Our technical college runs a robotics workshop that builds its own competition equipment. For next season we need a self-driving sumo robot of the 3 kg class, on wheels, with its electronics on stacked decks where students can see them.

1. We need one robot a year. It is paid for from club money, so it has to be cheap.
2. It must fit the class gauge of 200 x 200 mm and weigh no more than 3 kg. Our carrying case is 400 mm high inside.
3. The ring is 1,540 mm across, with a white rim 50 mm wide. The robot must find its opponent and keep off the edge unaided.
4. It must run freely at 0.4 m/s or more, and push with at least 18 N at a friction of 0.8.
5. The gap under its front must be no more than 1.5 mm, and we must be able to reset it between bouts.
6. It must survive a 140 N knock on the front, and 100 N from a hand leaning on the top deck.
7. The drives run on 12 V and must last 15 minutes of pushing. Stalled motors must not reset the controller.
8. It needs a stop switch and a speed control, both worked by hand.
9. It must take our 13.8 V charger (5.5 x 2.5 mm plug) without being opened, and our nine-way serial lead for 8051 controllers.
10. It must show the team's name in front, at least 150 x 50 mm, and a sponsors' card above, at least 120 x 45 mm, facing forward.
11. Wheels, sensors and front must come off with hand tools while the rest stays together.
12. The maker is a general job shop with machining, sheet work, welding, woodworking, printing and an electronics bench. It can buy in castings, mouldings, plating and catalogue parts.

**Design reasoning**

**Grip before power**

The gauge and the 3 kg limit shape everything, so I start with what pushes. I aim for 2.7 kg. At a friction of 0.8 that weight can push with 0.8 × 2.7 × 9.81 = 21 N, but only if all of it stands on driven wheels. Two driven wheels and a skid would be cheaper. With a third of the weight on the skid, though, the push falls to 14 N, under the 18 N asked. So I drive all four wheels and steer by skidding.

Each wheel then needs 21/4 N × 0.038 m = 0.20 N m on a 76 mm tyre. A 25 mm gear motor, 46:1, is rated at 0.25 N m. Behind its bridge it still gives 0.6 N m at stall, so one axle can carry the whole push for a moment at 0.40 N m a wheel. At 120 rpm the robot runs at π × 0.076 × 2 = 0.48 m/s. A 60 mm wheel on the same motor would give 0.38 and miss the target.

The motors lie tail to tail, each on a bent 2 mm aluminium bracket. The wheel screws' heads come out to 99 mm from the centre line.

The gearhead's own bushes carry the wheel. If one wheel takes the robot's weight and the leaning hand, 127 N, the tyre's middle is 10 mm from where the shaft's flat begins: 127 × 10 / 5.1 mm³ = 249 MPa in the 4 mm shaft. Plain steel yields near 235, so the motor's maker must confirm a harder shaft before release. An outer bearing would need width that I don't have. Instead the wheel's flange runs 1 mm from the base's edge, which stops a wheel that is knocked inward at its foot. A hard hit on the flank can still bend a shaft, and then the motor is changed.

The tyre is rubber turned from tube, bored 1 mm under its 44 mm seat and stretched on over cement. The wheel centre is printed in PA12 with a hexagon socket. The hub is a length of 14 mm aluminium hexagon bar, so its drive flats come with the stock.

**A tower that wants to rear**

The controller, interface, link and two bridge boards cover about 320 cm². One deck inside the gauge has 345 cm², before rods, plugs and switches. So the boards take two decks and the switches a third below them, on four M5 rods.

The decks are 3 mm MDF, cut by laser. In 2 mm aluminium they would weigh about 530 g against 220 g, and that difference uses up my margin to 3 kg. MDF also doesn't short a board. The lower gap is 72 mm, because the 9 V block has to be lifted over a sill inside it.

The 570 g lead battery goes low. It stands in a window of the base plate between the axles, on a bar with two nuts. I estimate the centre of mass at 83 mm up and 43 mm ahead of the rear axle. With the battery on the middle deck it would be some 30 mm higher. Even so the nose lifts at 43/83 × 9.81 = 5 m/s², and the tyres can grip for more than that. The control software, which isn't in the model yet, must therefore ramp the motors at no more than 3 m/s². From full speed the robot then still stops in 0.48² / (2 × 3) = 0.038 m, less than the rim's 50 mm. If it rears all the same, the base's bare edge would meet the ring only at 28 degrees, and the robot would go over at about 44. So a printed PA12 foot reaches back from under each rear pillar, 1.5 mm over the ring, and touches at less than 2 degrees. The feet then take weight off the driven wheels.

A hand on one corner puts 100 N into one rod. Carried by the MDF alone, 16 mm from a pillar, that would break it: even 30 mm of board width would see 36 MPa, and MDF fails near 30. So a 3 mm aluminium bearer under each side of the lower deck takes the rods to the pillars. At the stud's hole it sees 100 × 16.4 / 16.5 mm³ = 100 MPa, against a yield of about 190.

**The front**

A shallow plough lifts an opponent better, but at 45 degrees a 74 mm high front uses 74 mm of the gauge's length. At 73 degrees it uses 23. I take the steep blade, 188 x 76 in 2 mm aluminium. A 140 N knock in the middle, spread over its height, gives 140 × 134 / 4 / 50.7 mm³ = 93 MPa between the brackets.

Two screws in front, in slots, set the gap on a 1 mm shim. Higher up, flush studs slide in the brackets under wave washers, so the name card lies flat over them.

**Seeing, stopping and staying awake**

Three infrared pairs look through the slit between blade and lower deck, fanned 20 degrees apart. A printed hood of infrared-tight black PA12 gives every emitter and receiver its own room and tunnel, so that they don't see each other directly.

Four reflex sensors look down from 2.4 mm over the ring. When a front one meets the white rim, the front wheels still have 50 + 31 = 81 mm to the edge, or 0.17 s at full speed. The rear pair lies inside the tyres' circle, so no pitch brings it down on the ring.

One battery for everything would be simpler, but stalled motors pull about 4 A and the voltage sags. The controller gets its own 9 V block: 0.55 Ah at 70 mA is over seven hours on paper. The 12 V runs through a 5 A fuse and a red master rocker to two L298 bridges, one for each side. The charging socket sits between fuse and rocker, so the battery charges in place with the robot off.

Rocker, speed knob, socket and 9 V block share one printed PETG box on the lower deck. Two 16-way ribbons join the middle and top decks, and the motor and sensor looms pass through holes in the lower one. The two sensor terminals have coding pegs, so neither takes the other's plug.

**Making and putting together**

For one robot no mould or die pays. Sheet parts are cut by laser and bent, round parts turned, odd shapes printed. Motors, batteries, switches, connectors and fasteners are bought.

The base gets its brackets, motors, middle pillars and battery strap first. The lower deck arrives with bearers, rods and switch box already on it, and the screws of its rear pillars hold the feet too. Then come the middle and top decks. The sign follows, on two cranked steel stays. What is changed most goes on last, with the tower standing: eyes, blade, rim sensors, wheels. A wheel leaves with one screw. The front rim sensors cover the blade's four screws, so they come off first, with two screws each, then the blade, then the eye board with two.

**Against the brief**

- Gauge: met, 198 x 198 mm, with only 2 mm to spare in each direction.
- Case: met, 344 mm high of the 400 inside.
- Mass: to be weighed. I aim for 2.7 kg, but my estimates for the parts add up to about 2.8 kg before the loose wires, so the margin to 3 kg is thin.
- Finding the opponent and keeping off the edge: to be tested, once the trimmers are set on the ring.
- Speed: met, 0.48 m/s where 0.4 is asked.
- Push: the torque is there for 21 N; the tyres' grip is to be tested.
- Front gap: met, 1 mm against 1.5, adjustable by about 1 mm either way.
- 140 N knock: the blade holds when it is spread. On the lower edge alone it yields unless 93 / 190 × 76 = 37 mm of its height shares the load, so that must be worked out first. Such a hit, or one at one end, is to be tested.
- 100 N on top: the robot stays on its feet, but the deck isn't shown to hold. Without feet, a hand more than 26.5 N × 43 mm / 100 N = 11 mm behind the rear axle would tip the robot over backward. The feet touch 52 mm behind it. A hand on the top deck's rear edge leans the robot back onto them, and then lies 5 mm behind them: 100 × 5 = 500 N mm, against 26.5 × 92 = 2,440 N mm from the robot's weight. At the front edge it leans on the blade, which stands further out than the hand. The bearers hold, but the top deck sees about 20 MPa beside its cable window if its full depth carries, which is close for MDF. Under a hand on the middle of the front edge, the 39.5 mm strip before the window would alone see 100 × 164 / 4 / 59 mm³ = 69 MPa and break. So the deck needs an aluminium bearer there too, and then this is to be tested. A lean on one rear corner of the deck has to be tested with the feet on, and so has the push.
- 15 minutes of pushing: 1.3 Ah / 2 A is 39 minutes on paper. A small lead battery gives less at that rate, so it is to be tested, together with the bridges' heat.
- No reset at stall: the separate supply keeps the sag away. Noise over the shared ground is to be tested with all motors stalled.
- Stop switch, speed knob, charger and serial lead: met, with a 5.5 x 2.5 mm socket for the charger and a nine-way one on the controller.
- Cards: met, 174 x 60 and 136 x 52 mm, over the 150 x 50 and 120 x 45 needed.
- Service: met, but the front comes apart only in the order rim sensors, blade, eye board.
- Cost: not costed. Plain sheet, bar and catalogue parts should keep it low, but their prices have to be added up before release.

design.py (build123d, millimetres) builds the pieces and their assembly, and ends with product, the parts list, where each made piece names the folder of its shop programs. Its other words: bodies: what moves as one, the first standing still; joins: how the copies of a body hold; joints: a tree, each at 0 in the pose drawn; holds_by: the pair that keeps a setting, or hand, or load; rolls: how it runs on the floor; cables: drawn only; order: each copy with the way it comes from, and how far; show: about six seconds of the product at work; along: threaded on before the wire is fixed; in_place: wound, tied or threaded where it sits; yearly: how many are made in a year; spec: the ratings, loads, sizes and flows of such a product; drives: what moves each axis. Part 1 of 3:

FILE: design.py
"""Three-deck, four-wheeled sumo robot of the 3 kg class. The blade faces -y."""
import math

from build123d import *


UP = (Align.CENTER, Align.CENTER, Align.MIN)
DOWN = (Align.CENTER, Align.CENTER, Align.MAX)
SIDES = (-1, 1)

# Stock and standard holes
SHEET = 2  # aluminium 5052 of brackets, blade, strap and sign
BEND_R = 2
CARD = 0.5
BOARD = 1.6
M3_CLEAR, M4_CLEAR, M5_CLEAR = 3.4, 4.5, 5.5
PITCHES, TAP_DRILLS = {3: 0.5, 4: 0.7}, {3: 2.5, 4: 3.3}
SET_M = 3  # set screws
BOARD_HOLE = 3.2
PITCH = 2.54  # of headers
NUTS = {3: (5.5, 2.4), 4: (7, 3.2), 5: (8, 4.7)}  # ISO 4032: across flats, height
HEX_FACE = 1.02  # a hexagon's turned face, as a share of its flats
THIN_NUT = (8, 2.7)  # ISO 4035 M5
LOCK_NUT_H = 4  # ISO 10511 M3
STUD_M, STUD_L = 3, 10  # flush studs, in holes reamed to their thread's diameter
CLINCH_HOLE, CLINCH_NUT = 4.2, (6.3, 1.5, 0.9)  # M3 self-clinching nuts and standoffs: reamed hole; a nut's diameter, height and shank
WAVE_WASHER, WAVE_GAP = (3.2, 7, 0.5), 0.7  # DIN 137 M3, and the room that its nut leaves it
WASHERS = {4: (4.3, 9, 0.8), 5: (5.3, 10, 1)}  # ISO 7089: bore, outside, thickness
PAN_HEADS = {3: (5.6, 2.4), 4: (8, 3.1)}  # ISO 7045: diameter, height

# Tower
DECK = 3
DECK_CORNER = 3
LOWER_SIZE, LOWER_Z = (194, 174), 85
MIDDLE_SIZE, MIDDLE_Z = (198, 174), 160
TOP_SIZE, TOP_Z = (184, 166), 232
ROD_M, ROD_L, ROD_TOP = 5, 165, 240.5
ROD_X, ROD_Y = 82, 70
RODS = [(sx * ROD_X, sy * ROD_Y) for sx in SIDES for sy in SIDES]

# Wheels
WHEEL_D = 76
AXLE_Z = WHEEL_D / 2
AXLES = (-53, 33)
TYRE_W, TYRE_SHOULDER, TYRE_LEAD_IN = 20, 3, 1
TYRE_STRETCH = 1  # on the diameter, as it is drawn over the centre
CENTRE_D, CENTRE_W = 44, 21
CENTRE_FLANGE_D, CENTRE_FLANGE = 50, CENTRE_W - TYRE_W  # the tyre's shoulder
DISH_D, DISH = 36, 2
CENTRE_RING = (13, 18, 1.5)  # round the screw's washer: bore, outside, height
CENTRE_RECESS_D, CENTRE_RECESS = 25, 1.5  # over the motor's screws
HUB_HEX, HUB_L = 14, 15  # hexagon bar
HUB_BORE, HUB_BORE_L, HUB_M, HUB_SET = 4, 8, 4, 4
WHEEL_GAP = 1  # set on a shim; a knock on the flank brings the flange against the base's edge, which then spares the motor's shaft
WHEEL_OUT = SHEET + WHEEL_GAP  # from the motor's face
HUB_OUT = WHEEL_OUT + CENTRE_RECESS
WHEEL_WASHER = (4.3, 12, 1)  # ISO 7093 M4
LEAD_IN, PRINT_PLAY = 0.5, 0.2

# Gear motors of the 25 mm family: two M3 holes 17 apart, 7 mm boss, 4 mm D shaft
MOTOR_FACE = 72
GEARS_D, GEARS_L, CAN_D, CAN_L = 25, 21, 24.4, 31
MOTOR_BOSS_D, MOTOR_BOSS, MOTOR_HOLES, MOTOR_THREAD = 7, 2.5, 17, 5
SHAFT_D, SHAFT_L, SHAFT_FLAT, SHAFT_FLAT_L = 3.98, 12, 1.5, 8
MOTOR_TAGS, MOTOR_TAG_L = 16, 4
MOTOR_RPM, MOTOR_RATED = 130, 0.25  # at 12 V
WHEEL_RPM, WHEEL_STALL = 120, 0.6  # behind the bridge, which keeps 1.7 to 2.5 V of the battery's 12.8
MOTOR_LEAD, MOTOR_TIE_X = 1.6, 26

# Base
BASE_T, BASE_Z = 3, 20
UNDER_BASE = BASE_Z - BASE_T
BASE_FRONT, BASE_BACK, BASE_CORNER = -94, 74, 4
BRACKET_W, BRACKET_H, BRACKET_FOOT, BRACKET_CORNER = 40, 31, 22, 6
BRACKET_BOLT_IN, BRACKET_BOLT_SPAN = 15, 31
MOTOR_PILOT = MOTOR_BOSS_D + 0.3  # centres the gearhead's boss
BRACKET_X = MOTOR_FACE + SHEET
BASE_W = 2 * BRACKET_X
BRACKET_BOLTS = [(s * (BRACKET_X - BRACKET_BOLT_IN), y + k * BRACKET_BOLT_SPAN / 2) for y in AXLES for s in SIDES for k in SIDES]
PILLAR_D, PILLAR_M, PILLAR_THREAD, PILLAR_RUN_ON = 10, 4, 9, 3

# A bearer under each side of the lower deck takes the corner rods to the pillars, so that the tower doesn't bend the fibreboard
BEARER_W, BEARER_Z = 15, LOWER_Z - DECK - BASE_T
PILLAR_L = BEARER_Z - BASE_Z
FRONT_PILLAR, MIDDLE_PILLAR, REAR_PILLAR = (68, -78.5), (55, -26), (68, 64)
CORNER_PILLARS = [(s * x, y) for x, y in (FRONT_PILLAR, REAR_PILLAR) for s in SIDES]  # on flush studs in the bearers
MIDDLE_PILLARS = [(s * MIDDLE_PILLAR[0], MIDDLE_PILLAR[1]) for s in SIDES]  # screwed through the deck
PILLARS = MIDDLE_PILLARS + CORNER_PILLARS

# A foot under each rear pillar, on the pillar's screw, keeps a hand on the top deck from tipping the robot over backward
FEET = CORNER_PILLARS[2:]
FOOT_W, FOOT_T, FOOT_LEG, FOOT_GAP = 12, 5, (14, 22), 1.5  # the leg's start and end behind the screw, and its gap to the ring

# Blade: s runs up its slope from the edge
BLADE_W, BLADE_H, BLADE_CORNER, BLADE_ANGLE = 188, 76, 2, 73
BLADE_Y, BLADE_GAP = -108.6, 1  # its back's lower edge
BLADE_BOLT_X, BLADE_SCREW_S = 67, 6
BLADE_STUD_S = 52  # flush studs under the label, which slide in the brackets' slots under wave washers
BLADE_SET = 1  # up or down: the gap is set on a shim, with the robot on its wheels, by the two screws in front
LABEL_W, LABEL_H, LABEL_S = 174, 60, 10
GUSSET_X = 56  # inner face of a blade bracket's web
GUSSET_BEND_S, GUSSET_FLANGE, GUSSET_TOP = (26, 64), 17, 12
GUSSET_TOE_S, GUSSET_TOE_Z = 1.5, 5
GUSSET_FOOT_Y, GUSSET_FOOT, GUSSET_HEEL = (BASE_FRONT, -74), 14, 42
GUSSET_BOLT_X, GUSSET_BOLT_Y = 48, (-89.5, -78.5)
GUSSET_BOLTS = [(s * GUSSET_BOLT_X, y) for s in SIDES for y in GUSSET_BOLT_Y]

# Motor battery between the axles: it stands in a window of the base on a bar, and drops out when the bar's two nuts are off
BATTERY_SIZE, BATTERY_PLAY = (97, 43, 52), 1
BATTERY_Y = sum(AXLES) / 2
BATTERY_WINDOW = [size + 2 * BATTERY_PLAY for size in BATTERY_SIZE[:2]]
BATTERY_TAB_X, BATTERY_TAB_Y, BATTERY_TAB_H, BATTERY_TAB = 42, 13, 6, (8, 4.8, 0.8)  # DIN 46244 tabs
RECEPTACLE, RECEPTACLE_ON = (16, 7, 3.2), 6.5
TAB_WINDOW, TAB_WINDOW_X = (36, 20), 28  # in the lower deck, over the tabs; those of a battery put in the wrong way round lie out of reach
BAR_SIZE, BAR_STUD_X = (132, 18), 59
BAR_STUDS = [(s * BAR_STUD_X, BATTERY_Y) for s in SIDES]
PAD_SIZE, PAD_FITTED = (16, 36, 12), 8.5
STRAP_W, STRAP_SPAN, STRAP_L, STRAP_BOLT = 16, BATTERY_WINDOW[1], 80, 35
STRAP_H = BATTERY_SIZE[2] + PAD_FITTED - BASE_T
STRAP_BOLTS = [(0, BATTERY_Y + s * STRAP_BOLT) for s in SIDES]

# Switch box on the lower deck, with the master rocker, the speed knob, the logic battery and the charging socket
BOX_X, BOX_Y = -77, -13  # its front left corner
BOX_WALL, BOX_FLOOR, BOX_L, BOX_H, BOX_CORNER = 2, 2, 77, 38, 1.5
CELL_W, CELL_D, CELL_H, CELL_CASE = 26.5, 17.5, 48.5, 46.2  # IEC 6LR61
CELL_PITCH, CELL_STUD, CELL_SOCKET, CLIP_H = 12.7, 5.8, 8.6, 5.5
BOX_W = CELL_D + PAD_FITTED + 2 * BOX_WALL
BOX_BAY, BOX_SILL = 28, 17  # the cell is lifted over the sill; the pad presses the thinnest one by 1.5
BOX_BOLTS = [(16, 23), (16, 39)]  # from the corner
BOX_POINTS = [(BOX_X + x, BOX_Y + y) for x, y in BOX_BOLTS]
BAY_Y = BOX_L - BOX_WALL - BOX_BAY / 2
ROCKER_Y, ROCKER_Z = 12, 18
ROCKER_RIM, ROCKER_CUT, ROCKER_DEPTH, ROCKER_TILT = (21, 15, 2), (19.2, 13), 12.5, 10
ROCKER_TABS, ROCKER_TAB = (0, 7), (0.8, 4.8, 7.5)
POT_Y, POT_Z, POT_HOLE, POT_TAB, POT_TAB_HOLE = 34, 14, 7.3, 7.8, 3
POT_WALL, POT_WALL_FROM = 3.5, 22  # the wall is thicker behind the knob
POT_D, POT_DEPTH, POT_BUSH, POT_BUSH_L, POT_SHAFT, POT_L = 16.5, 8.5, 7, 7, 6, 20
POT_FLAT, POT_FLAT_L, POT_LUGS, POT_REACH, POT_TURN = 1.5, 10, 5, 17.5, 300
KNOB_D, KNOB_L, KNOB_ROUND, KNOB_OUT = 20, 18, 4, POT_WALL + 1
KNOB_RECESS_D, KNOB_RECESS, KNOB_SET, KNOB_BORE_L = 13, 5, 11.5, 16
EAR_W, EAR_H, EAR_T, EAR_FOOT, CHARGE_Z = 22, 23, 3, 12, 12  # carries the charging socket, which faces the rear
CHARGE_NECK, CHARGE_FLATS, CHARGE_L, CHARGE_FLANGE, CHARGE_NUT, CHARGE_PANEL = 12, 11, 14, (13.8, 2), (14, 4.3), 2
CHARGE_MOUTH, CHARGE_PIN, CHARGE_DEEP = 6.3, 2.45, 10  # barrel 5.5 x 2.5, which the 9 V lead's plug doesn't enter
CHARGE_TAGS, CHARGE_TAG = (0, -4, 4), (2.2, 0.4, 4.5)  # pin, sleeve, switch
FUSE_AT, FUSE_D, FUSE_L = (37, -34), 8, 30
FUSE_TIE_X = FUSE_AT[0] + FUSE_L / 5  # round one half, so that the other unscrews

# Sign on two cranked stays
STAY_M, STAY_Y, STAY_FOOT_X, STAY_HEAD_X = 4, 14, 78, 60
STAY_BELOW, STAY_KNEE, STAY_ANGLE, STAY_R, STAY_H = 9, 11, 30, 10, 62  # heights from the top deck
STAY_THREAD = 14
STAY_CRANK = (STAY_FOOT_X - STAY_HEAD_X) / math.tan(math.radians(STAY_ANGLE))
SIGN_Z, SIGN_W, SIGN_H, SIGN_CORNER = 286, 140, 58, 4
SIGN_FRONT, SIGN_BACK = 7, 12  # from the stays
CARD_W, CARD_H, CARD_Z = 136, 52, 5

# Circuit boards: (left, front, right, back), in the robot's x and y unless they have copies
SPACER, SPACER_D = 3, 6
MIDDLE_BOARD_Z = MIDDLE_Z + SPACER
MIDDLE_PARTS_Z = MIDDLE_BOARD_Z + BOARD
CONTROLLER = (-48, -60, 48, 76)
CONTROLLER_POST, CONTROLLER_STUD, CONTROLLER_POSTS = 10, 8, [(s * 44, y) for s in SIDES for y in (-56, 72)]
CONTROLLER_Z = TOP_Z + CONTROLLER_POST
PORT = (-22, -50, 46, 36)
PORT_POST, PORT_POSTS = 20, [(x, y) for x in (-17, 41) for y in (-33, 31)]
PORT_Z = CONTROLLER_Z + BOARD + PORT_POST
INTERFACE = (-60, -88, 60, 2)
INTERFACE_BOLTS = [(-55, -71), (-5, -82), (55, -82), (-55, -3), (55, -3)]
LINK = (-97, -64, -61.5, -9)
LINK_BOLTS = [(-74, -57), (-91, -14)]
BRIDGE, BRIDGES = (-28, -28, 28, 28), [(s * 31, 52) for s in SIDES]
BRIDGE_HOLES = [(sx * 24, sy * 24) for sx in SIDES for sy in SIDES]
BRIDGE_PLUGS, BRIDGE_PLUG_Y = ((-15, 2), (0, 4), (15, 2)), -23  # VH headers of a motor, the supply and a motor: x, ways
BRIDGE_SOCKET, BRIDGE_CHIP = (-23, 4), (0, 3)
EYE = (-40, -85, 40, -62)  # behind the slit over the blade
EYE_POST, EYE_POSTS, EYE_SOCKET = 50, [(s * 34, -71) for s in SIDES], (-18, -67)
EYE_Z = BASE_Z + EYE_POST
EYE_PAIRS, EYE_SPLAY, EYE_APART, EYE_AXIS = (-25, 0, 25), 20, 10, 6
EMITTERS, RECEIVERS = ([(x + s * math.copysign(EYE_APART / 2, x), y, (k - 1) * EYE_SPLAY) for k, x in enumerate(EYE_PAIRS)] for s, y in zip(SIDES, (-76.5, -79)))  # x, y, turn
HOOD_W, HOOD_H, HOOD_BACK, HOOD_NOSE, HOOD_CHIN, HOOD_EAR = 77, 9.8, -72.5, -88, 3.7, (8, 2)  # its nose fills the slit
EMITTER_ROOM, RECEIVER_ROOM, ROOM_H = (5.2, 1.8, 7.2), (7.8, 2.2, 4.2), 8.8  # wide, behind the leads, before them
EMITTER_TUNNEL, RECEIVER_TUNNEL = (3, 3), (4, 3)
# The rear pair of rim sensors lies inside the tyres' circle, so that no pitch brings it down on the ring
RIM, RIM_Y = (6, -7, 68, 7), (-84, AXLES[1] + 5)
RIM_POST, RIM_HOLES, RIM_SOCKET_X, RIM_EYE_X, RIM_WINDOW = 10, (22, 54), 11, 63, (8, 12)
RIM_Z = BASE_Z - RIM_POST - BOARD  # the sensors' faces are 6 lower, 2.4 over the ring
RIM_POSTS = [(s * x, y) for y in RIM_Y for s in SIDES for x in RIM_HOLES]
MIDDLE_BOLTS = INTERFACE_BOLTS + LINK_BOLTS + [(x + u, y + v) for x, y in BRIDGES for u, v in BRIDGE_HOLES]
SOCKET_H, XH_PITCH = 7, 2.5  # XH sockets on the boards
VH_H, VH_PITCH = 11, 3.96  # VH headers

# Connectors
POLES, POLE_PITCH, POLE_DRILL = 8, 5.08, 1.3
TERMINAL_FRONT, TERMINAL_BACK, TERMINAL_H, TERMINAL_CAGE, TERMINAL_ENTRY = 4, 3.6, 10, 3.8, 2.5
TERMINAL_SCREW, TERMINAL_PIN, TERMINAL_FLOOR, TERMINAL_TIP = 2.5, 3.8, 2, 4.6
EYE_TERMINAL, RIM_TERMINAL, LINK_TERMINAL = (-36, -83.5), (26, -83.5), (-91, -41)
PLUG_FRONT, PLUG_BACK, PLUG_TOP, PLUG_DROP, PLUG_GROOVE = 11, 5, 6, 6, 0.6
PLUG_BLADE, PLUG_REACH = (0.8, TERMINAL_TIP - TERMINAL_FLOOR), 2.4  # a blade stands on edge, in a way of 2.4 x 3.2; how far it passes the screw's axis
EYE_BLANK, RIM_BLANK = 2, 1  # the pole that a coding peg shuts, and for which its plug has no blade
WAYS, HEADER_SIZE, HEADER_FLOOR, HEADER_PIN, HEADER_DRILL = 16, (28.1, 8.9, 9), 2.4, 0.64, 1  # IEC 60603-13
IDC_SIZE, IDC_SLOT_Z, RIBBON_T = (25.3, 6.2, 13), 11, 0.8
RIBBON_W = WAYS * PITCH / 2
PORT_HEADER, INTERFACE_HEADER = (24, -44), (24, -68)
LINK_HEADER, UNDER_HEADER = (-67.5, -28), (-4, -28)
STACK_AT, STACK_H, STACK_DEEP, STACK_MOUTH = (33, -2), 8.5, 6.5, 0.9
DSUB_Y, DSUB_W, DSUB_H, DSUB_DEEP = (50, 12), 30.8, 12.5, 12.3  # DE-9, IEC 60807-3; the second is a spare, behind the left stay
DSUB_PITCH, DSUB_ROWS, DSUB_PEGS, DSUB_PEG_Y = 2.77, (10.54, 7.7), 25, 9.12
JACK_AT, JACK_FRONT, JACK_AXIS, JACK_DEEP = (-31, -39), 13.7, 6.5, 9.5  # barrel 5.5 x 2.1
JACK_TAGS = [(0, 0, 0), (0, -6, 0), (4.7, -3, 90)]
DC_PLUG_D, DC_PLUG_L = 10, 17
CHIP_BACK, CHIP_HOLE_Z, SINK_SIZE = 7, 19.2, (23, 16, 25)  # Multiwatt 15
SINK_PINS, SINK_PIN, SINK_DRILL = [(s * 9, 1.5) for s in SIDES], 1.3, 1.6  # soldered into the board
TIE_BUNDLE, TIE_W, TIE_T, TIE_HEAD = 4, 2.5, 1, (5, 4.7, 3.6)

# Cable ways: x, y, diameter
LOOM_HOLE = (-48, -77, 11)
POWER_HOLES, RISER_HOLE = [(s * 32, 28, 14) for s in SIDES], (36, -18, 8)
SWITCHED_HOLE, MOTOR_HOLE, KNOB_HOLE = (-90, 40, 7), (90, -54, 8), (-68, 16, 8)
LEAD_HOLE, LEAD_TOP_HOLE = (-68, 48, DC_PLUG_D + 1), (-78, 46, DC_PLUG_D + 1)
BRIDGE_SLOT, BRIDGE_SLOT_Y = (42, 11), 13
RIBBON_SLOT, RIBBON_SLOT_Y = (28, 9), -26
HEADER_WINDOW, HEADER_WINDOW_X = (20, 31), -8

# An empty hole in the top deck, left of the controller
SPARE_HOLE = (-57, 40, 6)


# ---------------------------------------------------------------- helpers for sketches
def strip(corners, radius, thickness):
    """Section of a bent strip whose middle line runs through the corners."""
    with BuildSketch() as section:
        with BuildLine():
            FilletPolyline(*corners, radius=radius)
        trace(line_width=thickness)
    return section.sketch


def formed(*corners):
    """Section of bent sheet."""
    return strip(corners, BEND_R + SHEET / 2, SHEET)


def slope(s, depth):
    """y and z of a point s up the blade and depth behind its back."""
    a = math.radians(BLADE_ANGLE)
    return BLADE_Y + s * math.cos(a) + depth * math.sin(a), BLADE_GAP + s * math.sin(a) - depth * math.cos(a)


def header_pins(at=(0, 0), turned=False):
    grid = [((k - (WAYS / 2 - 1) / 2) * PITCH, s * PITCH / 2) for k in range(WAYS // 2) for s in SIDES]
    return [(at[0] + v, at[1] + u) if turned else (at[0] + u, at[1] + v) for u, v in grid]


def poles(at=(0, 0), turned=False):
    row = [(k - (POLES - 1) / 2) * POLE_PITCH for k in range(POLES)]
    return [(at[0], at[1] + u) if turned else (at[0] + u, at[1]) for u in row]


DSUB_PINS = [((k - (n - 1) / 2) * DSUB_PITCH, y) for n, y in zip((5, 4), DSUB_ROWS) for k in range(n)]
CHIP_PINS = [((k - 7) * PITCH / 2, PITCH if k % 2 else -PITCH) for k in range(15)]


# ---------------------------------------------------------------- tower
def make_lower_deck():
    with BuildPart() as deck:
        with BuildSketch():
            RectangleRounded(*LOWER_SIZE, DECK_CORNER)
            tie = [(FUSE_TIE_X, FUSE_AT[1] + s * (FUSE_D + TIE_T) / 2) for s in SIDES]
            for d, points in ((M5_CLEAR, RODS), (M4_CLEAR, MIDDLE_PILLARS), (M3_CLEAR, BOX_POINTS + tie)):
                with Locations(*points):
                    Circle(d / 2, mode=Mode.SUBTRACT)
            for x, y, d in (LOOM_HOLE, RISER_HOLE, *POWER_HOLES):
                with Locations((x, y)):
                    Circle(d / 2, mode=Mode.SUBTRACT)
            with Locations(*[(s * TAB_WINDOW_X, BATTERY_Y + BATTERY_TAB_Y) for s in SIDES]):
                RectangleRounded(*TAB_WINDOW, DECK_CORNER, mode=Mode.SUBTRACT)
        extrude(amount=DECK)
    return deck.part


def make_middle_deck():
    with BuildPart() as deck:
        with BuildSketch():
            RectangleRounded(*MIDDLE_SIZE, DECK_CORNER)
            for d, points in ((M5_CLEAR, RODS), (M3_CLEAR, MIDDLE_BOLTS)):
                with Locations(*points):
                    Circle(d / 2, mode=Mode.SUBTRACT)
            for x, y, d in (SWITCHED_HOLE, MOTOR_HOLE, KNOB_HOLE, LEAD_HOLE):
                with Locations((x, y)):
                    Circle(d / 2, mode=Mode.SUBTRACT)
            with Locations(*[(x, BRIDGE_SLOT_Y) for x, _ in BRIDGES]):
                SlotOverall(*BRIDGE_SLOT, mode=Mode.SUBTRACT)
        extrude(amount=DECK)
    return deck.part


def make_top_deck():
    with BuildPart() as deck:
        with BuildSketch():
            RectangleRounded(*TOP_SIZE, DECK_CORNER)
            stays = [(s * STAY_FOOT_X, STAY_Y) for s in SIDES]
            for d, points in ((M5_CLEAR, RODS), (M4_CLEAR, stays), (M3_CLEAR, CONTROLLER_POSTS)):
                with Locations(*points):
                    Circle(d / 2, mode=Mode.SUBTRACT)
            for x, y, d in (LEAD_TOP_HOLE, SPARE_HOLE):
                with Locations((x, y)):
                    Circle(d / 2, mode=Mode.SUBTRACT)
            with Locations((PORT_HEADER[0], RIBBON_SLOT_Y)):  # passes a ribbon's plug
                RectangleRounded(*RIBBON_SLOT, 2, mode=Mode.SUBTRACT)
            with Locations((HEADER_WINDOW_X, UNDER_HEADER[1])):  # under the controller's lower header
                RectangleRounded(*HEADER_WINDOW, 2, mode=Mode.SUBTRACT)
        extrude(amount=DECK)
    return deck.part


def make_sign_stay():
    """Origin on the top deck; the crank leans toward -x."""
    inward = STAY_HEAD_X - STAY_FOOT_X
    with BuildPart() as stay:
        with BuildLine(Plane.XZ):
            FilletPolyline((0, -STAY_BELOW), (0, STAY_KNEE), (inward, STAY_KNEE + STAY_CRANK), (inward, STAY_H), radius=STAY_R)
        with BuildSketch(Plane.XY.offset(-STAY_BELOW)):
            Circle(STAY_M / 2)
        sweep()
        ends = stay.faces().filter_by(Plane.XY)
        chamfer(ends.edges(), LEAD_IN)
    return stay.part


def make_sign_plate():
    with BuildPart() as plate:
        back = SIGN_BACK - SHEET / 2
        extrude(Plane.YZ * formed((-SIGN_FRONT, SHEET / 2), (back, SHEET / 2), (back, SIGN_H)), amount=SIGN_W / 2, both=True)
        fillet(plate.edges().filter_by(Axis.Y).group_by(Axis.Z)[-1], SIGN_CORNER)
        fillet(plate.edges().filter_by(Axis.Z).group_by(Axis.Y)[0], SIGN_CORNER)
        with Locations(*[(s * STAY_HEAD_X, 0) for s in SIDES]):
            Hole(M4_CLEAR / 2)
    return plate.part


def make_sign_card():
    with BuildPart() as card:
        with BuildSketch():
            RectangleRounded(CARD_W, CARD_H, SIGN_CORNER - 1)
        extrude(amount=CARD)
    return card.part


# ---------------------------------------------------------------- base and blade
def make_base_plate():
    with BuildPart() as base:
        with BuildSketch():
            with Locations((0, (BASE_FRONT + BASE_BACK) / 2)):
                RectangleRounded(BASE_W, BASE_BACK - BASE_FRONT, BASE_CORNER)
            for d, points in ((M3_CLEAR, BRACKET_BOLTS + GUSSET_BOLTS + STRAP_BOLTS + EYE_POSTS), (M4_CLEAR, PILLARS), (STUD_M, BAR_STUDS), (CLINCH_HOLE, RIM_POSTS)):
                with Locations(*points):
                    Circle(d / 2, mode=Mode.SUBTRACT)
            with Locations((0, BATTERY_Y)):
                RectangleRounded(*BATTERY_WINDOW, 2, mode=Mode.SUBTRACT)
            with Locations(*[(s * RIM_SOCKET_X, y) for y in RIM_Y for s in SIDES]):  # the rim sensors' plugs stand in these
                RectangleRounded(*RIM_WINDOW, 1.5, mode=Mode.SUBTRACT)
        extrude(amount=BASE_T)
    return base.part


def make_deck_bearer():
    """The right one; turned over, it is the left."""
    way = [(ROD_X, -ROD_Y), FRONT_PILLAR, MIDDLE_PILLAR, REAR_PILLAR, (ROD_X, ROD_Y)]
    with BuildPart() as bearer:
        with BuildSketch():
            for start, end in zip(way, way[1:]):
                SlotCenterPoint((Vector(start) + Vector(end)) / 2, end, BEARER_W)
            box = [(-x, y) for x, y in BOX_POINTS]
            for d, points in ((M5_CLEAR, [way[0], way[-1]]), (PILLAR_M, [FRONT_PILLAR, REAR_PILLAR]), (M4_CLEAR, [MIDDLE_PILLAR]), (M3_CLEAR, box)):
                with Locations(*points):
                    Circle(d / 2, mode=Mode.SUBTRACT)
        extrude(amount=BASE_T)
    return bearer.part


def make_motor_bracket():
    """Origin at the outer lower corner; the foot points to -x."""
    with BuildPart() as bracket:
        section = formed((-BRACKET_FOOT, SHEET / 2), (-SHEET / 2, SHEET / 2), (-SHEET / 2, BRACKET_H))
        extrude(Plane.XZ * section, amount=BRACKET_W / 2, both=True)
        fillet(bracket.edges().filter_by(Axis.X).group_by(Axis.Z)[-1], BRACKET_CORNER)
        with Locations(*[(-BRACKET_BOLT_IN, s * BRACKET_BOLT_SPAN / 2) for s in SIDES]):
            Hole(M3_CLEAR / 2)
        with BuildSketch(Plane.YZ):
            with Locations((0, AXLE_Z - BASE_Z)):
                Circle(MOTOR_PILOT / 2)
                with GridLocations(MOTOR_HOLES, 1, 2, 1):
                    Circle(M3_CLEAR / 2)
        extrude(amount=-SHEET, mode=Mode.SUBTRACT)
    return bracket.part


def gusset_web():
    """Corners of a blade bracket's web in the robot's y and z, up to where its bends begin."""
    depth, floor = BEND_R + SHEET, BASE_Z + BEND_R + SHEET
    low, high = GUSSET_BEND_S
    front, back = GUSSET_FOOT_Y
    return [(front, floor), (back, floor), (back, GUSSET_HEEL), slope(high, GUSSET_TOP), slope(high, depth), slope(low, depth)]


def make_right_blade_bracket():
    """The web lies on XY (the robot's y and z); the blade's flange rises to +z, the foot falls to -z."""
    low, high = GUSSET_BEND_S
    bend, half = BEND_R + SHEET, SHEET / 2
    blade = Plane((*slope(0, 0), 0), Vector(slope(1, 0)) - Vector(slope(0, 0)), Vector(slope(0, 1)) - Vector(slope(0, 0)))
    across = Plane(blade.origin + blade.x_dir * high, blade.z_dir, -blade.x_dir)
    with BuildPart() as bracket:
        with BuildSketch():
            Polygon(*gusset_web(), align=None)
        extrude(amount=SHEET)
        extrude(across * formed((bend + 1, half), (half, half), (half, GUSSET_FLANGE)), amount=high - low, dir=across.z_dir)
        with BuildSketch(blade):  # the toe backs the blade near its edge
            with Locations((GUSSET_TOE_S, GUSSET_TOE_Z)):
                Rectangle(low - GUSSET_TOE_S, GUSSET_FLANGE - GUSSET_TOE_Z, align=Align.MIN)
        extrude(amount=SHEET)
        foot = formed((BASE_Z + bend + 1, half), (BASE_Z + half, half), (BASE_Z + half, -GUSSET_FOOT))
        extrude(Plane.YZ.offset(GUSSET_FOOT_Y[0]) * foot, amount=GUSSET_FOOT_Y[1] - GUSSET_FOOT_Y[0], dir=(1, 0, 0))
        with BuildSketch(blade):
            with Locations((BLADE_STUD_S, BLADE_BOLT_X - GUSSET_X)):
                SlotCenterToCenter(2 * BLADE_SET, M3_CLEAR)
            with Locations((BLADE_SCREW_S, BLADE_BOLT_X - GUSSET_X)):
                Circle(CLINCH_HOLE / 2)
        extrude(amount=SHEET, mode=Mode.SUBTRACT)
        with BuildSketch(Plane.XZ.offset(-BASE_Z)):
            with Locations(*[(y, GUSSET_BOLT_X - GUSSET_X) for y in GUSSET_BOLT_Y]):
                Circle(CLINCH_HOLE / 2)
        extrude(amount=-SHEET, mode=Mode.SUBTRACT)
    return bracket.part


def make_left_blade_bracket():
    with BuildPart() as bracket:
        add(make_right_blade_bracket())
        mirror(about=Plane.XY, mode=Mode.REPLACE)
    return bracket.part


def make_blade():
    with BuildPart() as blade:
        with BuildSketch():
            RectangleRounded(BLADE_W, BLADE_H, BLADE_CORNER, align=(Align.CENTER, Align.MIN))
            with Locations(*[(k * BLADE_BOLT_X, BLADE_SCREW_S) for k in SIDES]):
                SlotCenterToCenter(2 * BLADE_SET, M3_CLEAR, 90, mode=Mode.SUBTRACT)
            with Locations(*[(k * BLADE_BOLT_X, BLADE_STUD_S) for k in SIDES]):
                Circle(STUD_M / 2, mode=Mode.SUBTRACT)
        extrude(amount=SHEET)
    return blade.part


def make_blade_label():
    with BuildPart() as label:
        with BuildSketch():
            RectangleRounded(LABEL_W, LABEL_H, 1, align=(Align.CENTER, Align.MIN))
        extrude(amount=CARD)
    return label.part


def make_pillar():
    with BuildPart() as pillar:
        Cylinder(PILLAR_D / 2, PILLAR_L, align=UP)
        chamfer(pillar.edges().filter_by(GeomType.CIRCLE), LEAD_IN)
        with Locations((0, 0, 0), (0, 0, PILLAR_L - PILLAR_THREAD)):
            Cylinder(PILLAR_M / 2, PILLAR_THREAD, align=UP, mode=Mode.SUBTRACT)
        with Locations((0, 0, 0), Location((0, 0, PILLAR_L), (180, 0, 0))):  # the tap drill runs on
            Cylinder(TAP_DRILLS[PILLAR_M] / 2, PILLAR_THREAD + PILLAR_RUN_ON, align=UP, mode=Mode.SUBTRACT)
    return pillar.part


def make_rear_foot():
    """Origin under the base, on the pillar's axis; the lip behind the base's edge keeps the foot from turning."""
    half, low, edge = FOOT_W / 2, FOOT_GAP - UNDER_BASE, BASE_BACK - REAR_PILLAR[1] + PRINT_PLAY
    start, end = FOOT_LEG
    with BuildPart() as foot:
        with BuildSketch(Plane.YZ):
            Polygon((-half, 0), (-half, -FOOT_T), (half, -FOOT_T), (start, low), (end - 1, low), (end, low + 1),
                    (end, BASE_T), (edge, BASE_T), (edge, 0), align=None)
        extrude(amount=half, both=True)
        Hole(M4_CLEAR / 2)
    return foot.part


def make_battery_strap():
    leg, half = (STRAP_SPAN + SHEET) / 2, SHEET / 2
    side = [(STRAP_L / 2, half), (leg, half), (leg, STRAP_H + half)]
    with BuildPart() as strap:
        extrude(Plane.YZ * formed(*side, *[(-y, z) for y, z in side[::-1]]), amount=STRAP_W / 2, both=True)
        with Locations(*[(0, s * STRAP_BOLT) for s in SIDES]):
            Hole(M3_CLEAR / 2)
    return strap.part


def make_battery_bar():
    with BuildPart() as bar:
        with BuildSketch():
            RectangleRounded(*BAR_SIZE, BASE_CORNER)
            with GridLocations(2 * BAR_STUD_X, 1, 2, 1):
                Circle(M3_CLEAR / 2, mode=Mode.SUBTRACT)
        extrude(amount=SHEET)
    return bar.part


def make_foam_pad():
    with BuildPart() as pad:
        with BuildSketch():
            RectangleRounded(*PAD_SIZE[:2], 1)
        extrude(amount=PAD_SIZE[2])
    return pad.part


def make_eye_hood():
    """Stands on the eye board. Each emitter and receiver has a room of its own and a tunnel that ends past the blade's top and the deck's edge."""
    front, (ear_d, ear_h) = EYE[1], HOOD_EAR
    with BuildPart() as hood:
        with BuildSketch(Plane.YZ):
            Polygon((HOOD_BACK, 0), (HOOD_BACK, HOOD_H), (HOOD_NOSE, HOOD_H), (HOOD_NOSE, HOOD_CHIN), (front, HOOD_CHIN), (front, 0), align=None)
        extrude(amount=HOOD_W / 2, both=True)
        with Locations(*EYE_POSTS):
            Cylinder(ear_d / 2, ear_h, align=UP)
            with Locations((0, 0, ear_h)):
                Cylinder(PAN_HEADS[3][0] / 2 + PRINT_PLAY, HOOD_H, align=UP, mode=Mode.SUBTRACT)
            Hole(M3_CLEAR / 2)
        for spots, (wide, behind, before), (across, high) in ((EMITTERS, EMITTER_ROOM, EMITTER_TUNNEL), (RECEIVERS, RECEIVER_ROOM, RECEIVER_TUNNEL)):
            with Locations(*[Location((x, y), turn) for x, y, turn in spots]):
                with Locations((0, (behind - before) / 2)):
                    Box(wide, behind + before, ROOM_H, align=UP, mode=Mode.SUBTRACT)
                with Locations((0, 0, EYE_AXIS)):
                    Box(across, HOOD_BACK - HOOD_NOSE, high, align=(Align.CENTER, Align.MAX, Align.CENTER), mode=Mode.SUBTRACT)
    return hood.part


# ---------------------------------------------------------------- wheels
def make_hub():
    with BuildPart() as hub:
        add(hexagon(HUB_HEX, HUB_L))
        Hole(HUB_BORE / 2)  # 4 H8 for the shaft, then M4 for the wheel's screw
        chamfer(hub.edges().filter_by(GeomType.CIRCLE).group_by(Axis.Z)[0].sort_by(SortBy.RADIUS)[0], 0.3)
        with Locations(Location((0, 0, HUB_SET), (-90, 0, 0))):
            Cylinder(SET_M / 2, HUB_HEX, align=UP, mode=Mode.SUBTRACT)
    return hub.part


def make_wheel_centre():
    r, web, (bore, ring, high) = CENTRE_D / 2, CENTRE_W - DISH, CENTRE_RING
    with BuildPart() as centre:
        with BuildSketch(Plane.XZ):
            Polygon((M4_CLEAR / 2, CENTRE_RECESS), (CENTRE_RECESS_D / 2, CENTRE_RECESS), (CENTRE_RECESS_D / 2, 0), (CENTRE_FLANGE_D / 2, 0), (CENTRE_FLANGE_D / 2, CENTRE_FLANGE),
                    (r, CENTRE_FLANGE), (r, CENTRE_W - TYRE_LEAD_IN), (r - TYRE_LEAD_IN, CENTRE_W), (DISH_D / 2 + DISH, CENTRE_W), (DISH_D / 2, web),
                    (ring / 2, web), (ring / 2 - LEAD_IN, web + high), (bore / 2, web + high), (bore / 2, web), (M4_CLEAR / 2, web), align=None)
        revolve(axis=Axis.Z)
        for play, depth, taper in ((PRINT_PLAY, HUB_L, 0), (PRINT_PLAY + 2 * LEAD_IN, LEAD_IN, 45)):  # the hub's socket and its lead-in
            with BuildSketch(Plane.XY.offset(CENTRE_RECESS)):
                RegularPolygon((HUB_HEX + play) / 2, 6, major_radius=False)
            extrude(amount=depth, taper=taper, mode=Mode.SUBTRACT)
    return centre.part


def make_tyre():
    with BuildPart() as tyre:
        Cylinder(WHEEL_D / 2, TYRE_W, align=UP)
        fillet(tyre.edges().filter_by(GeomType.CIRCLE), TYRE_SHOULDER)
        Hole((CENTRE_D - TYRE_STRETCH) / 2)
    return tyre.part


def make_gear_motor():
    with BuildPart() as motor:
        Cylinder(GEARS_D / 2, GEARS_L, align=DOWN)
        Cylinder(CAN_D / 2, GEARS_L + CAN_L, align=DOWN)
        fillet(motor.edges().group_by(Axis.Z)[0], 1)
        Cylinder(MOTOR_BOSS_D / 2, MOTOR_BOSS, align=UP)
        with Locations((0, 0, -GEARS_L - CAN_L)):
            Cylinder(3.2, 2, align=DOWN)  # rear bearing
            with GridLocations(MOTOR_TAGS, 1, 2, 1):
                Box(0.5, 2.5, MOTOR_TAG_L, align=DOWN)
        with GridLocations(MOTOR_HOLES, 1, 2, 1):
            Cylinder(1.5, MOTOR_THREAD + 1, align=DOWN, mode=Mode.SUBTRACT)
        Cylinder(SHAFT_D / 2 + 0.03, 16, mode=Mode.SUBTRACT)  # sintered bush
    return motor.part


def make_motor_shaft():
    with BuildPart() as shaft:
        with Locations((0, 0, SHAFT_L)):
            Cylinder(SHAFT_D / 2, SHAFT_L + 7.9, align=DOWN)
        chamfer(shaft.edges().group_by(Axis.Z)[-1], 0.3)
        with Locations((0, SHAFT_FLAT, SHAFT_L)):
            Box(SHAFT_D, SHAFT_D, SHAFT_FLAT_L, align=(Align.CENTER, Align.MIN, Align.MAX), mode=Mode.SUBTRACT)
    return shaft.part


# ---------------------------------------------------------------- switch box and supply
def make_switch_box():
    """Origin at the front left lower corner; open at the top, with a sill behind the logic battery."""
    inside = BOX_W - 2 * BOX_WALL
    with BuildPart() as box:
        Box(BOX_W, BOX_L, BOX_H, align=Align.MIN)
        fillet(box.edges().filter_by(Axis.Z), BOX_CORNER)
        with BuildSketch(Plane.XY.offset(BOX_FLOOR)):
            with Locations((BOX_WALL, BOX_WALL)):
                Rectangle(inside, BOX_L - BOX_BAY - 3 * BOX_WALL, align=Align.MIN)
            with Locations((0, POT_WALL_FROM)):
                Rectangle(POT_WALL, BOX_L, align=Align.MIN, mode=Mode.SUBTRACT)
            with Locations((BOX_W / 2, BAY_Y)):
                Rectangle(inside, BOX_BAY)
        extrude(amount=BOX_H, mode=Mode.SUBTRACT)
        with Locations((BOX_W / 2, BOX_L, BOX_SILL)):
            Box(inside, BOX_BAY, BOX_H, align=UP, mode=Mode.SUBTRACT)
        with BuildSketch(Plane.YZ):
            with Locations((ROCKER_Y, ROCKER_Z)):
                Rectangle(ROCKER_CUT[1] + PRINT_PLAY, ROCKER_CUT[0] + PRINT_PLAY)
            with Locations((POT_Y, POT_Z)):
                Circle(POT_HOLE / 2)
            with Locations((POT_Y + POT_TAB, POT_Z)):
                Circle(POT_TAB_HOLE / 2)
        extrude(amount=POT_WALL, mode=Mode.SUBTRACT)
        with BuildSketch(Plane.YZ.offset(BOX_W)):
            with Locations((ROCKER_Y, ROCKER_Z)):  # for the lead from the fuse
                Circle(3.5)
            with Locations((POT_Y, BOX_H)):  # the potentiometer goes in through this notch
                RectangleRounded(POT_D + 2.5, 2 * (BOX_H - POT_Z) + POT_D + 2, 4)
        extrude(amount=-BOX_WALL, mode=Mode.SUBTRACT)
        with Locations(*BOX_BOLTS):
            Hole(M3_CLEAR / 2)
        with BuildSketch(Plane.YZ.offset(BOX_W - BOX_WALL)):  # the ear and its foot
            with Locations((BOX_L, 0)):
                Rectangle(EAR_T, EAR_H, align=(Align.MAX, Align.MIN))
                Rectangle(EAR_FOOT, BOX_FLOOR, align=(Align.MAX, Align.MIN))
        extrude(amount=EAR_W + BOX_WALL)
        with BuildSketch(Plane.XZ.offset(-BOX_L)):
            with Locations((BOX_W + EAR_W / 2, CHARGE_Z)):
                Circle(CHARGE_NECK / 2 + PRINT_PLAY)
                Rectangle(EAR_W, CHARGE_FLATS + 2 * PRINT_PLAY, mode=Mode.INTERSECT)
        extrude(amount=EAR_T, mode=Mode.SUBTRACT)
    return box.part


def make_charge_socket():
    """The flange seats at z = 0; the plug enters from +z."""
    flange, high = CHARGE_FLANGE
    with BuildPart() as body:
        Cylinder(CHARGE_NECK / 2, CHARGE_L, align=DOWN)
        Box(CHARGE_NECK, CHARGE_FLATS, 2 * CHARGE_L, mode=Mode.INTERSECT)  # two flats keep it from turning
        Cylinder(flange / 2, high, align=UP)
        chamfer(body.edges().group_by(Axis.Z)[-1], LEAD_IN)
        with Locations((0, 0, high)):
            Cylinder(CHARGE_MOUTH / 2, CHARGE_DEEP, align=DOWN, mode=Mode.SUBTRACT)
    return body.part


def make_charge_contacts():
    with BuildPart() as contacts:
        with Locations((0, 0, CHARGE_FLANGE[1] - CHARGE_DEEP)):
            Cylinder(CHARGE_PIN / 2, CHARGE_DEEP - 1, align=UP)
        fillet(contacts.edges().group_by(Axis.Z)[-1], 0.3 * CHARGE_PIN)
        with Locations(*[(0, y, -CHARGE_L) for y in CHARGE_TAGS]):
            Box(*CHARGE_TAG, align=DOWN)
            with Locations(Location((0, 0, -0.65 * CHARGE_TAG[2]), (90, 0, 0))):  # the wire's eye
                Cylinder(0.28 * CHARGE_TAG[0], 2, mode=Mode.SUBTRACT)
    return contacts.part


def make_charge_nut():
    flats, high = CHARGE_NUT
    with BuildPart() as nut:
        with BuildSketch(Plane.XY.offset(-CHARGE_PANEL)):
            RegularPolygon(flats / 2, 6, major_radius=False, rotation=30)
            Circle(CHARGE_NECK / 2 + 0.02, mode=Mode.SUBTRACT)
        extrude(amount=-high)
    return nut.part


def make_knob():
    with BuildPart() as knob:
        Cylinder(KNOB_D / 2, KNOB_L, align=UP)
        fillet(knob.edges().group_by(Axis.Z)[-1], KNOB_ROUND)
        chamfer(knob.edges().group_by(Axis.Z)[0], LEAD_IN)
        Cylinder(POT_SHAFT / 2, KNOB_BORE_L, align=UP, mode=Mode.SUBTRACT)
        Cylinder(KNOB_RECESS_D / 2, KNOB_RECESS, align=UP, mode=Mode.SUBTRACT)  # clears the bush and its nut
        with Locations(Location((0, 0, KNOB_SET), (-90, 0, 0))):
            Cylinder(SET_M / 2, KNOB_D, align=UP, mode=Mode.SUBTRACT)
    return knob.part


def make_potentiometer():
    lugs = [k * POT_LUGS for k in (-1, 0, 1)]
    with BuildPart() as body:
        Cylinder(POT_D / 2, POT_DEPTH, align=DOWN)
        fillet(body.edges().sort_by(Axis.Z)[0], 0.8)
        with Locations((0, 2.5 - POT_REACH / 2, -2.6)):  # the track's board, with the lugs riveted on
            Box(3 * POT_LUGS - 1, POT_REACH - 5, 1.4)
        with Locations(*[(x, -POT_REACH / 2, -3.55) for x in lugs]):
            Box(2.2, POT_REACH, 0.5)
        Cylinder(POT_BUSH / 2, POT_BUSH_L, align=UP)
        with Locations((POT_TAB, 0, 0.5)):
            Box(0.9, 2.4, 2)
        with Locations((0, 0, -1.5)):
            Cylinder(POT_SHAFT / 2 + 0.03, POT_BUSH_L + 2, align=UP, mode=Mode.SUBTRACT)
    return body.part


def make_potentiometer_shaft():
    with BuildPart() as shaft:
        with Locations((0, 0, POT_L)):
            Cylinder(POT_SHAFT / 2 - 0.015, POT_L + 1.4, align=DOWN)
        chamfer(shaft.edges().sort_by(Axis.Z)[-1], LEAD_IN)
        with Locations((0, POT_FLAT, POT_L)):
            Box(POT_SHAFT, POT_SHAFT, POT_FLAT_L, align=(Align.CENTER, Align.MIN, Align.MAX), mode=Mode.SUBTRACT)
    return shaft.part


def make_potentiometer_nut():
    with BuildPart() as nut:
        Cylinder(5.8, 0.5, align=UP)  # washer
        with BuildSketch():
            RegularPolygon(5, 6, major_radius=False)
        extrude(amount=2.5)
        Hole(POT_BUSH / 2)
    return nut.part


def make_switch_housing():
    long, wide = ROCKER_CUT
    with BuildPart() as housing:
        Box(*ROCKER_RIM, align=UP)
        fillet(housing.edges().filter_by(Axis.Z), 1)
        chamfer(housing.faces().sort_by(Axis.Z)[-1].edges(), 0.5)
        Box(long - 0.3, wide - 0.3, ROCKER_DEPTH, align=DOWN)
        with BuildSketch(Plane.XZ):  # snap wedges
            end = long / 2 - 0.2
            Polygon((end, -0.8), (end + 0.75, -2.9), (end, -ROCKER_DEPTH * 0.65), align=None)
            mirror(about=Plane.YZ)
        extrude(amount=wide * 0.22, both=True)
        with Locations((0, 0, -4.6)):  # well for the rocker
            Box(long - 2.3, wide - 1.7, ROCKER_DEPTH, align=UP, mode=Mode.SUBTRACT)
        with Locations(Location((0, 0, ROCKER_RIM[2] / 2), (90, 0, 0))):
            Cylinder(0.65, wide - 0.8, mode=Mode.SUBTRACT)
        with Locations(*[(x, 0, -ROCKER_DEPTH) for x in ROCKER_TABS]):
            Box(*ROCKER_TAB, align=DOWN)
            with Locations(Location((0, 0, -0.6 * ROCKER_TAB[2]), (0, 90, 0))):
                Cylinder(ROCKER_TAB[1] / 7, 2, mode=Mode.SUBTRACT)
    return housing.part


def make_switch_rocker():
    """Tipped to off."""
    r, wide, top = ROCKER_CUT[0] / 2 - 1.3, ROCKER_CUT[1], 1.3
    rise = top + r * math.tan(math.radians(ROCKER_TILT))
    pivot = Plane(Location((0, 0, ROCKER_RIM[2] / 2), (0, -ROCKER_TILT, 0)) * Plane.XZ.location)
    with BuildPart() as rocker:
        with BuildSketch(pivot):
            Circle(r)
            Polygon((0, top), (-r, rise), (-r, -2), (r, -2), (r, rise), align=None, mode=Mode.INTERSECT)
        extrude(amount=wide / 2 - 1, both=True)
        with Locations(pivot):
            Cylinder(0.6, wide - 0.9)
    return rocker.part


def make_motor_battery():
    long, wide, high = BATTERY_SIZE
    with BuildPart() as battery:
        Box(long, wide, high, align=UP)
        fillet(battery.edges().filter_by(Axis.Z), 2)
        chamfer(battery.faces().sort_by(Axis.Z)[-1].edges(), 0.5)
        with Locations(*[Location((s * BATTERY_TAB_X, BATTERY_TAB_Y, high + BATTERY_TAB_H), 90 + s * 90) for s in SIDES]):  # the tabs face each other
            Box(*BATTERY_TAB, align=(Align.MIN, Align.CENTER, Align.MAX))
            Box(BATTERY_TAB[2], BATTERY_TAB[1], BATTERY_TAB_H, align=(Align.MIN, Align.CENTER, Align.MAX))
    return battery.part


def make_tab_receptacle():
    """Origin in its mouth; the lead leaves along x."""
    with BuildPart() as receptacle:
        Box(*RECEPTACLE, align=(Align.MIN, Align.CENTER, Align.CENTER))
        fillet(receptacle.edges().filter_by(Axis.X), 1)
        Box(2 * RECEPTACLE_ON, BATTERY_TAB[1], BATTERY_TAB[2] - 0.03, mode=Mode.SUBTRACT)  # it springs over the tab
    return receptacle.part


def make_logic_battery():
    with BuildPart() as battery:
        Box(CELL_W, CELL_D, CELL_CASE, align=UP)
        fillet(battery.edges().filter_by(Axis.Z), 2.2)
        for s, d in zip(SIDES, (CELL_SOCKET, CELL_STUD)):
            with Locations((s * CELL_PITCH / 2, 0)):
                Cylinder(d / 2, CELL_H, align=UP)
    return battery.part


def make_battery_clip():
    with BuildPart() as clip:
        Box(CELL_W - 0.5, 13, CLIP_H, align=UP)
        fillet(clip.edges().filter_by(Axis.Z), 4)
        fillet(clip.faces().sort_by(Axis.Z)[-1].edges(), 1.2)
        for s, d in zip(SIDES, (CELL_SOCKET, CELL_STUD)):
            with Locations((s * CELL_PITCH / 2, 0)):
                Cylinder(d / 2, CELL_H - CELL_CASE, align=UP, mode=Mode.SUBTRACT)
    return clip.part


def make_fuse_holder():
    r, end = FUSE_D / 2, FUSE_L / 2
    with BuildPart() as holder:
        with BuildSketch(Plane.XZ):
            Polygon((0, -end), (r / 2, -end), (r, 4 - end), (r, -0.4), (r - 0.4, 0), (r, 0.4), (r, end - 4), (r / 2, end), (0, end), align=None)
        revolve(axis=Axis.Z)
    return holder.part


# ---------------------------------------------------------------- circuit boards
def bare_board(edges, *drills):
    """A board with its holes, each set as (diameter, points); the leads of the small parts aren't drawn."""
    left, front, right, back = edges
    with BuildPart() as board:
        with Locations((left, front)):
            Box(right - left, back - front, BOARD, align=Align.MIN)
        for d, points in drills:
            with Locations(*points):
                Hole(d / 2)
    return board.part


def make_controller_board():
    edge = CONTROLLER[0]
    with BuildPart() as board:
        add(bare_board(CONTROLLER, (BOARD_HOLE, CONTROLLER_POSTS + PORT_POSTS),
                       (BOARD_HOLE, [(edge + DSUB_PEG_Y, y + s * DSUB_PEGS / 2) for y in DSUB_Y for s in SIDES]),
                       (HEADER_DRILL, header_pins(UNDER_HEADER, True) + header_pins(STACK_AT, True)),
                       (HEADER_DRILL, [(edge + v, y + u) for y in DSUB_Y for u, v in DSUB_PINS])))
        with BuildSketch():
            with Locations(*[Location((JACK_AT[0] + x, JACK_AT[1] + y), turn) for x, y, turn in JACK_TAGS]):
                SlotOverall(3, 1)
        extrude(amount=BOARD, mode=Mode.SUBTRACT)
    return board.part


def make_port_board():
    return bare_board(PORT, (BOARD_HOLE, PORT_POSTS), (HEADER_DRILL, header_pins(PORT_HEADER) + header_pins(STACK_AT, True)))


def make_interface_board():
    return bare_board(INTERFACE, (BOARD_HOLE, INTERFACE_BOLTS), (POLE_DRILL, poles(EYE_TERMINAL) + poles(RIM_TERMINAL)), (HEADER_DRILL, header_pins(INTERFACE_HEADER)))


def make_link_board():
    return bare_board(LINK, (BOARD_HOLE, LINK_BOLTS), (POLE_DRILL, poles(LINK_TERMINAL, True)), (HEADER_DRILL, header_pins(LINK_HEADER, True)))


def make_bridge_board():
    x, y = BRIDGE_CHIP
    return bare_board(BRIDGE, (BOARD_HOLE, BRIDGE_HOLES), (HEADER_DRILL, [(x + u, y + v) for u, v in CHIP_PINS]),
                      (SINK_DRILL, [(x + u, y + CHIP_BACK + v) for u, v in SINK_PINS]))


def make_eye_board():
    return bare_board(EYE, (BOARD_HOLE, EYE_POSTS))


def make_rim_board():
    return bare_board(RIM, (BOARD_HOLE, [(x, 0) for x in RIM_HOLES]))


# ---------------------------------------------------------------- bought parts on the boards: z = 0 is the board's face
def make_terminal_housing():
    with BuildPart() as housing:
        with BuildSketch(Plane.YZ):
            Polygon((-TERMINAL_FRONT, 0), (TERMINAL_BACK, 0), (TERMINAL_BACK, 6.4), (TERMINAL_BACK - 0.4, TERMINAL_H),
                    (1.4 - TERMINAL_FRONT, TERMINAL_H), (-TERMINAL_FRONT, 6.4), align=None)
        extrude(amount=POLES * POLE_PITCH / 2, both=True)
        with Locations(*poles()):
            with Locations((0, -TERMINAL_FRONT, 1.2)):  # room for the clamp, open to the wire
                Box(TERMINAL_CAGE, TERMINAL_FRONT + 2.4, 5.2, align=(Align.CENTER, Align.MIN, Align.MIN), mode=Mode.SUBTRACT)
            with Locations((0, 0, 6)):
                Cylinder(1.9, TERMINAL_H, align=UP, mode=Mode.SUBTRACT)
            Cylinder(0.55, 4, mode=Mode.SUBTRACT)
    return housing.part


def make_terminal_clamps():
    with BuildPart() as clamps:
        with Locations(*poles()):
            with Locations((0, 0, 1.2)):
                Box(TERMINAL_CAGE, 4.8, 5.2, align=UP)
                Cylinder(0.5, 1.2 + TERMINAL_PIN, align=DOWN)
            with Locations((0, 0, TERMINAL_FLOOR)):  # the wire's way
                Box(TERMINAL_CAGE - 1.4, 6, 3.2, align=UP, mode=Mode.SUBTRACT)
            with Locations((0, 0, 4)):
                Cylinder(TERMINAL_SCREW / 2 + 0.03, 4, align=UP, mode=Mode.SUBTRACT)
    return clamps.part


def make_terminal_screws():
    with BuildPart() as screws:
        with Locations(*[(x, y, 6.4) for x, y in poles()]):
            Cylinder(TERMINAL_SCREW / 2, 6.4 - TERMINAL_TIP, align=DOWN)
            Cylinder(1.8, 1.8, align=UP)
            with Locations((0, 0, 1.8)):
                Box(4, 0.6, 1.6, mode=Mode.SUBTRACT)
    return screws.part

def harness_plug(blank):
    """Seven blades that the terminal's screws clamp; the wires leave downward past the deck's edge."""
    thick, high = PLUG_BLADE
    ways = [at for k, at in enumerate(poles()) if k != blank]
    with BuildPart() as plug:
        with BuildSketch(Plane.YZ):
            Polygon((-PLUG_BACK, PLUG_TOP), (1.5 - PLUG_FRONT, PLUG_TOP), (-PLUG_FRONT, PLUG_TOP - 1.5), (-PLUG_FRONT, -3),
                    (1 - PLUG_FRONT, -3), (1 - PLUG_FRONT, -PLUG_DROP), (-PLUG_BACK, -PLUG_DROP), align=None)
        extrude(amount=POLES * POLE_PITCH / 2 + 0.7, both=True)
        with Locations((0, -PLUG_FRONT)), GridLocations(POLE_PITCH, 1, POLES - 1, 1):  # grooves between the poles
            Box(PLUG_GROOVE, 2 * PLUG_GROOVE, 2 * PLUG_TOP, mode=Mode.SUBTRACT)
        with Locations(*[(x, -PLUG_BACK, TERMINAL_FLOOR) for x, _ in ways]):
            Box(thick, PLUG_BACK + PLUG_REACH, high, align=(Align.CENTER, Align.MIN, Align.MIN))
        chamfer(plug.edges().filter_by(Axis.X).group_by(Axis.Y)[-1], 2 * LEAD_IN)
        with Locations(*[(x, 0.5 - (PLUG_FRONT + PLUG_BACK) / 2, -PLUG_DROP) for x, _ in ways]):
            Cylinder(1.5, 2, align=UP, mode=Mode.SUBTRACT)
    return plug.part


def make_eye_harness_plug():
    return harness_plug(EYE_BLANK)


def make_rim_harness_plug():
    return harness_plug(RIM_BLANK)


def make_coding_peg():
    """Clamped like a blade; its head shuts the pole's mouth."""
    thick, high = PLUG_BLADE
    with BuildPart() as peg:
        with Locations((0, -TERMINAL_FRONT, TERMINAL_FLOOR)):
            Box(thick, TERMINAL_FRONT + PLUG_REACH, high, align=(Align.CENTER, Align.MIN, Align.MIN))
            Box(TERMINAL_CAGE - 0.6, 1.4, 4, align=(Align.CENTER, Align.MIN, Align.MIN))
    return peg.part


def make_box_header():
    with BuildPart() as header:
        Box(*HEADER_SIZE, align=UP)
        with Locations((0, 0, HEADER_FLOOR)):
            Box(IDC_SIZE[0] + 0.3, IDC_SIZE[1] + 0.3, IDC_SIZE[2], align=UP, mode=Mode.SUBTRACT)
            with Locations((0, HEADER_SIZE[1] / 2)):  # key slot
                Box(4.2, 4, IDC_SIZE[2], align=UP, mode=Mode.SUBTRACT)
        with Locations(*[(x, y, -3) for x, y in header_pins()]):
            Box(HEADER_PIN, HEADER_PIN, 11, align=UP)
    return header.part


def make_ribbon_plug():
    long, wide, high = IDC_SIZE
    with BuildPart() as plug:
        with Locations((0, 0, HEADER_FLOOR)):
            Box(long, wide, high - HEADER_FLOOR, align=UP)
            with Locations((0, wide / 2)):  # key
                Box(3.8, 2, 6, align=UP)
            with Locations(*header_pins()):  # the contacts spring over the pins
                Box(HEADER_PIN - 0.03, HEADER_PIN - 0.03, 6, align=UP, mode=Mode.SUBTRACT)
        with Locations((0, 0, IDC_SLOT_Z)):
            Box(RIBBON_W, wide, RIBBON_T, mode=Mode.SUBTRACT)
    return plug.part


def make_sensor_ribbon():
    """From the port board in an arch to the top deck, back under the controller and down to the interface board."""
    top, low, end = PORT_Z + BOARD + IDC_SLOT_Z, TOP_Z + 1.5, MIDDLE_PARTS_Z + IDC_SLOT_Z
    half, arch = IDC_SIZE[1] / 2, (top - low) / 2 - 0.5
    nose, turn = PORT_HEADER[1] - 26, INTERFACE_HEADER[1] - 11
    way = [(PORT_HEADER[1] + half, top), (nose, top), (nose, low), (RIBBON_SLOT_Y, low), (RIBBON_SLOT_Y, TOP_Z - 9), (turn, end), (INTERFACE_HEADER[1] + half, end)]
    with BuildPart() as ribbon:
        extrude(Plane.YZ * strip(way, [arch, arch, 4, 6, 2.8], RIBBON_T), amount=RIBBON_W / 2, both=True)
    return ribbon.part


def make_drive_ribbon():
    """From under the controller, along the top deck's underside and down to the link board."""
    top, run, end = CONTROLLER_Z - IDC_SLOT_Z, TOP_Z - 11, MIDDLE_PARTS_Z + IDC_SLOT_Z
    half, start, foot = IDC_SIZE[1] / 2, UNDER_HEADER[0], LINK_HEADER[0]
    way = [(start + half, top), (start - 7, top), (start - 16, run), (foot - 1, run), (foot - 7, end), (foot + half, end)]
    with BuildPart() as ribbon:
        extrude(Plane.XZ * strip(way, [5, 10, 14, 3], RIBBON_T), amount=RIBBON_W / 2, both=True)
    return ribbon.part


def make_stack_socket():
    """Its first row lies on the y axis."""
    with BuildPart() as socket:
        with Locations((-PITCH / 2, 0)):
            Box(5, WAYS / 2 * PITCH, STACK_H, align=UP)
        for side, depth, taper in ((STACK_MOUTH, STACK_DEEP, 0), (1.5 * STACK_MOUTH, 0.3 * STACK_MOUTH, 45)):
            with BuildSketch(Plane.XY.offset(STACK_H)):
                with Locations(*header_pins((-PITCH / 2, 0), True)):
                    Rectangle(side, side)
            extrude(amount=-depth, taper=taper, mode=Mode.SUBTRACT)
    return socket.part


def make_stack_contacts():
    with BuildPart() as contacts:
        with Locations(*header_pins((-PITCH / 2, 0), True)):
            Box(0.25, 0.6, 3, align=DOWN)
    return contacts.part


def make_stack_header():
    with BuildPart() as header:
        Box(WAYS / 2 * PITCH, 5, PITCH, align=UP)
        with Locations(*[(x, y, -3) for x, y in header_pins()]):
            Box(HEADER_PIN, HEADER_PIN, 3 + PORT_POST - STACK_H + STACK_DEEP - 0.5, align=UP)
    return header.part


def make_serial_body():
    """Origin at the board's edge; the mouth faces -y."""
    with BuildPart() as body:
        Box(DSUB_W, DSUB_DEEP, DSUB_H, align=(Align.CENTER, Align.MIN, Align.MIN))
        with Locations(*[(s * DSUB_W / 2, 2.5, 2.5) for s in SIDES]):
            Box(13, DSUB_DEEP, DSUB_H, align=(Align.CENTER, Align.MIN, Align.MIN), mode=Mode.SUBTRACT)
        with Locations(*DSUB_PINS):
            Cylinder(0.35, 3, align=DOWN)
        with Locations(*[(s * DSUB_PEGS / 2, DSUB_PEG_Y) for s in SIDES]):
            Cylinder(1.5, 3, align=DOWN)
    return body.part
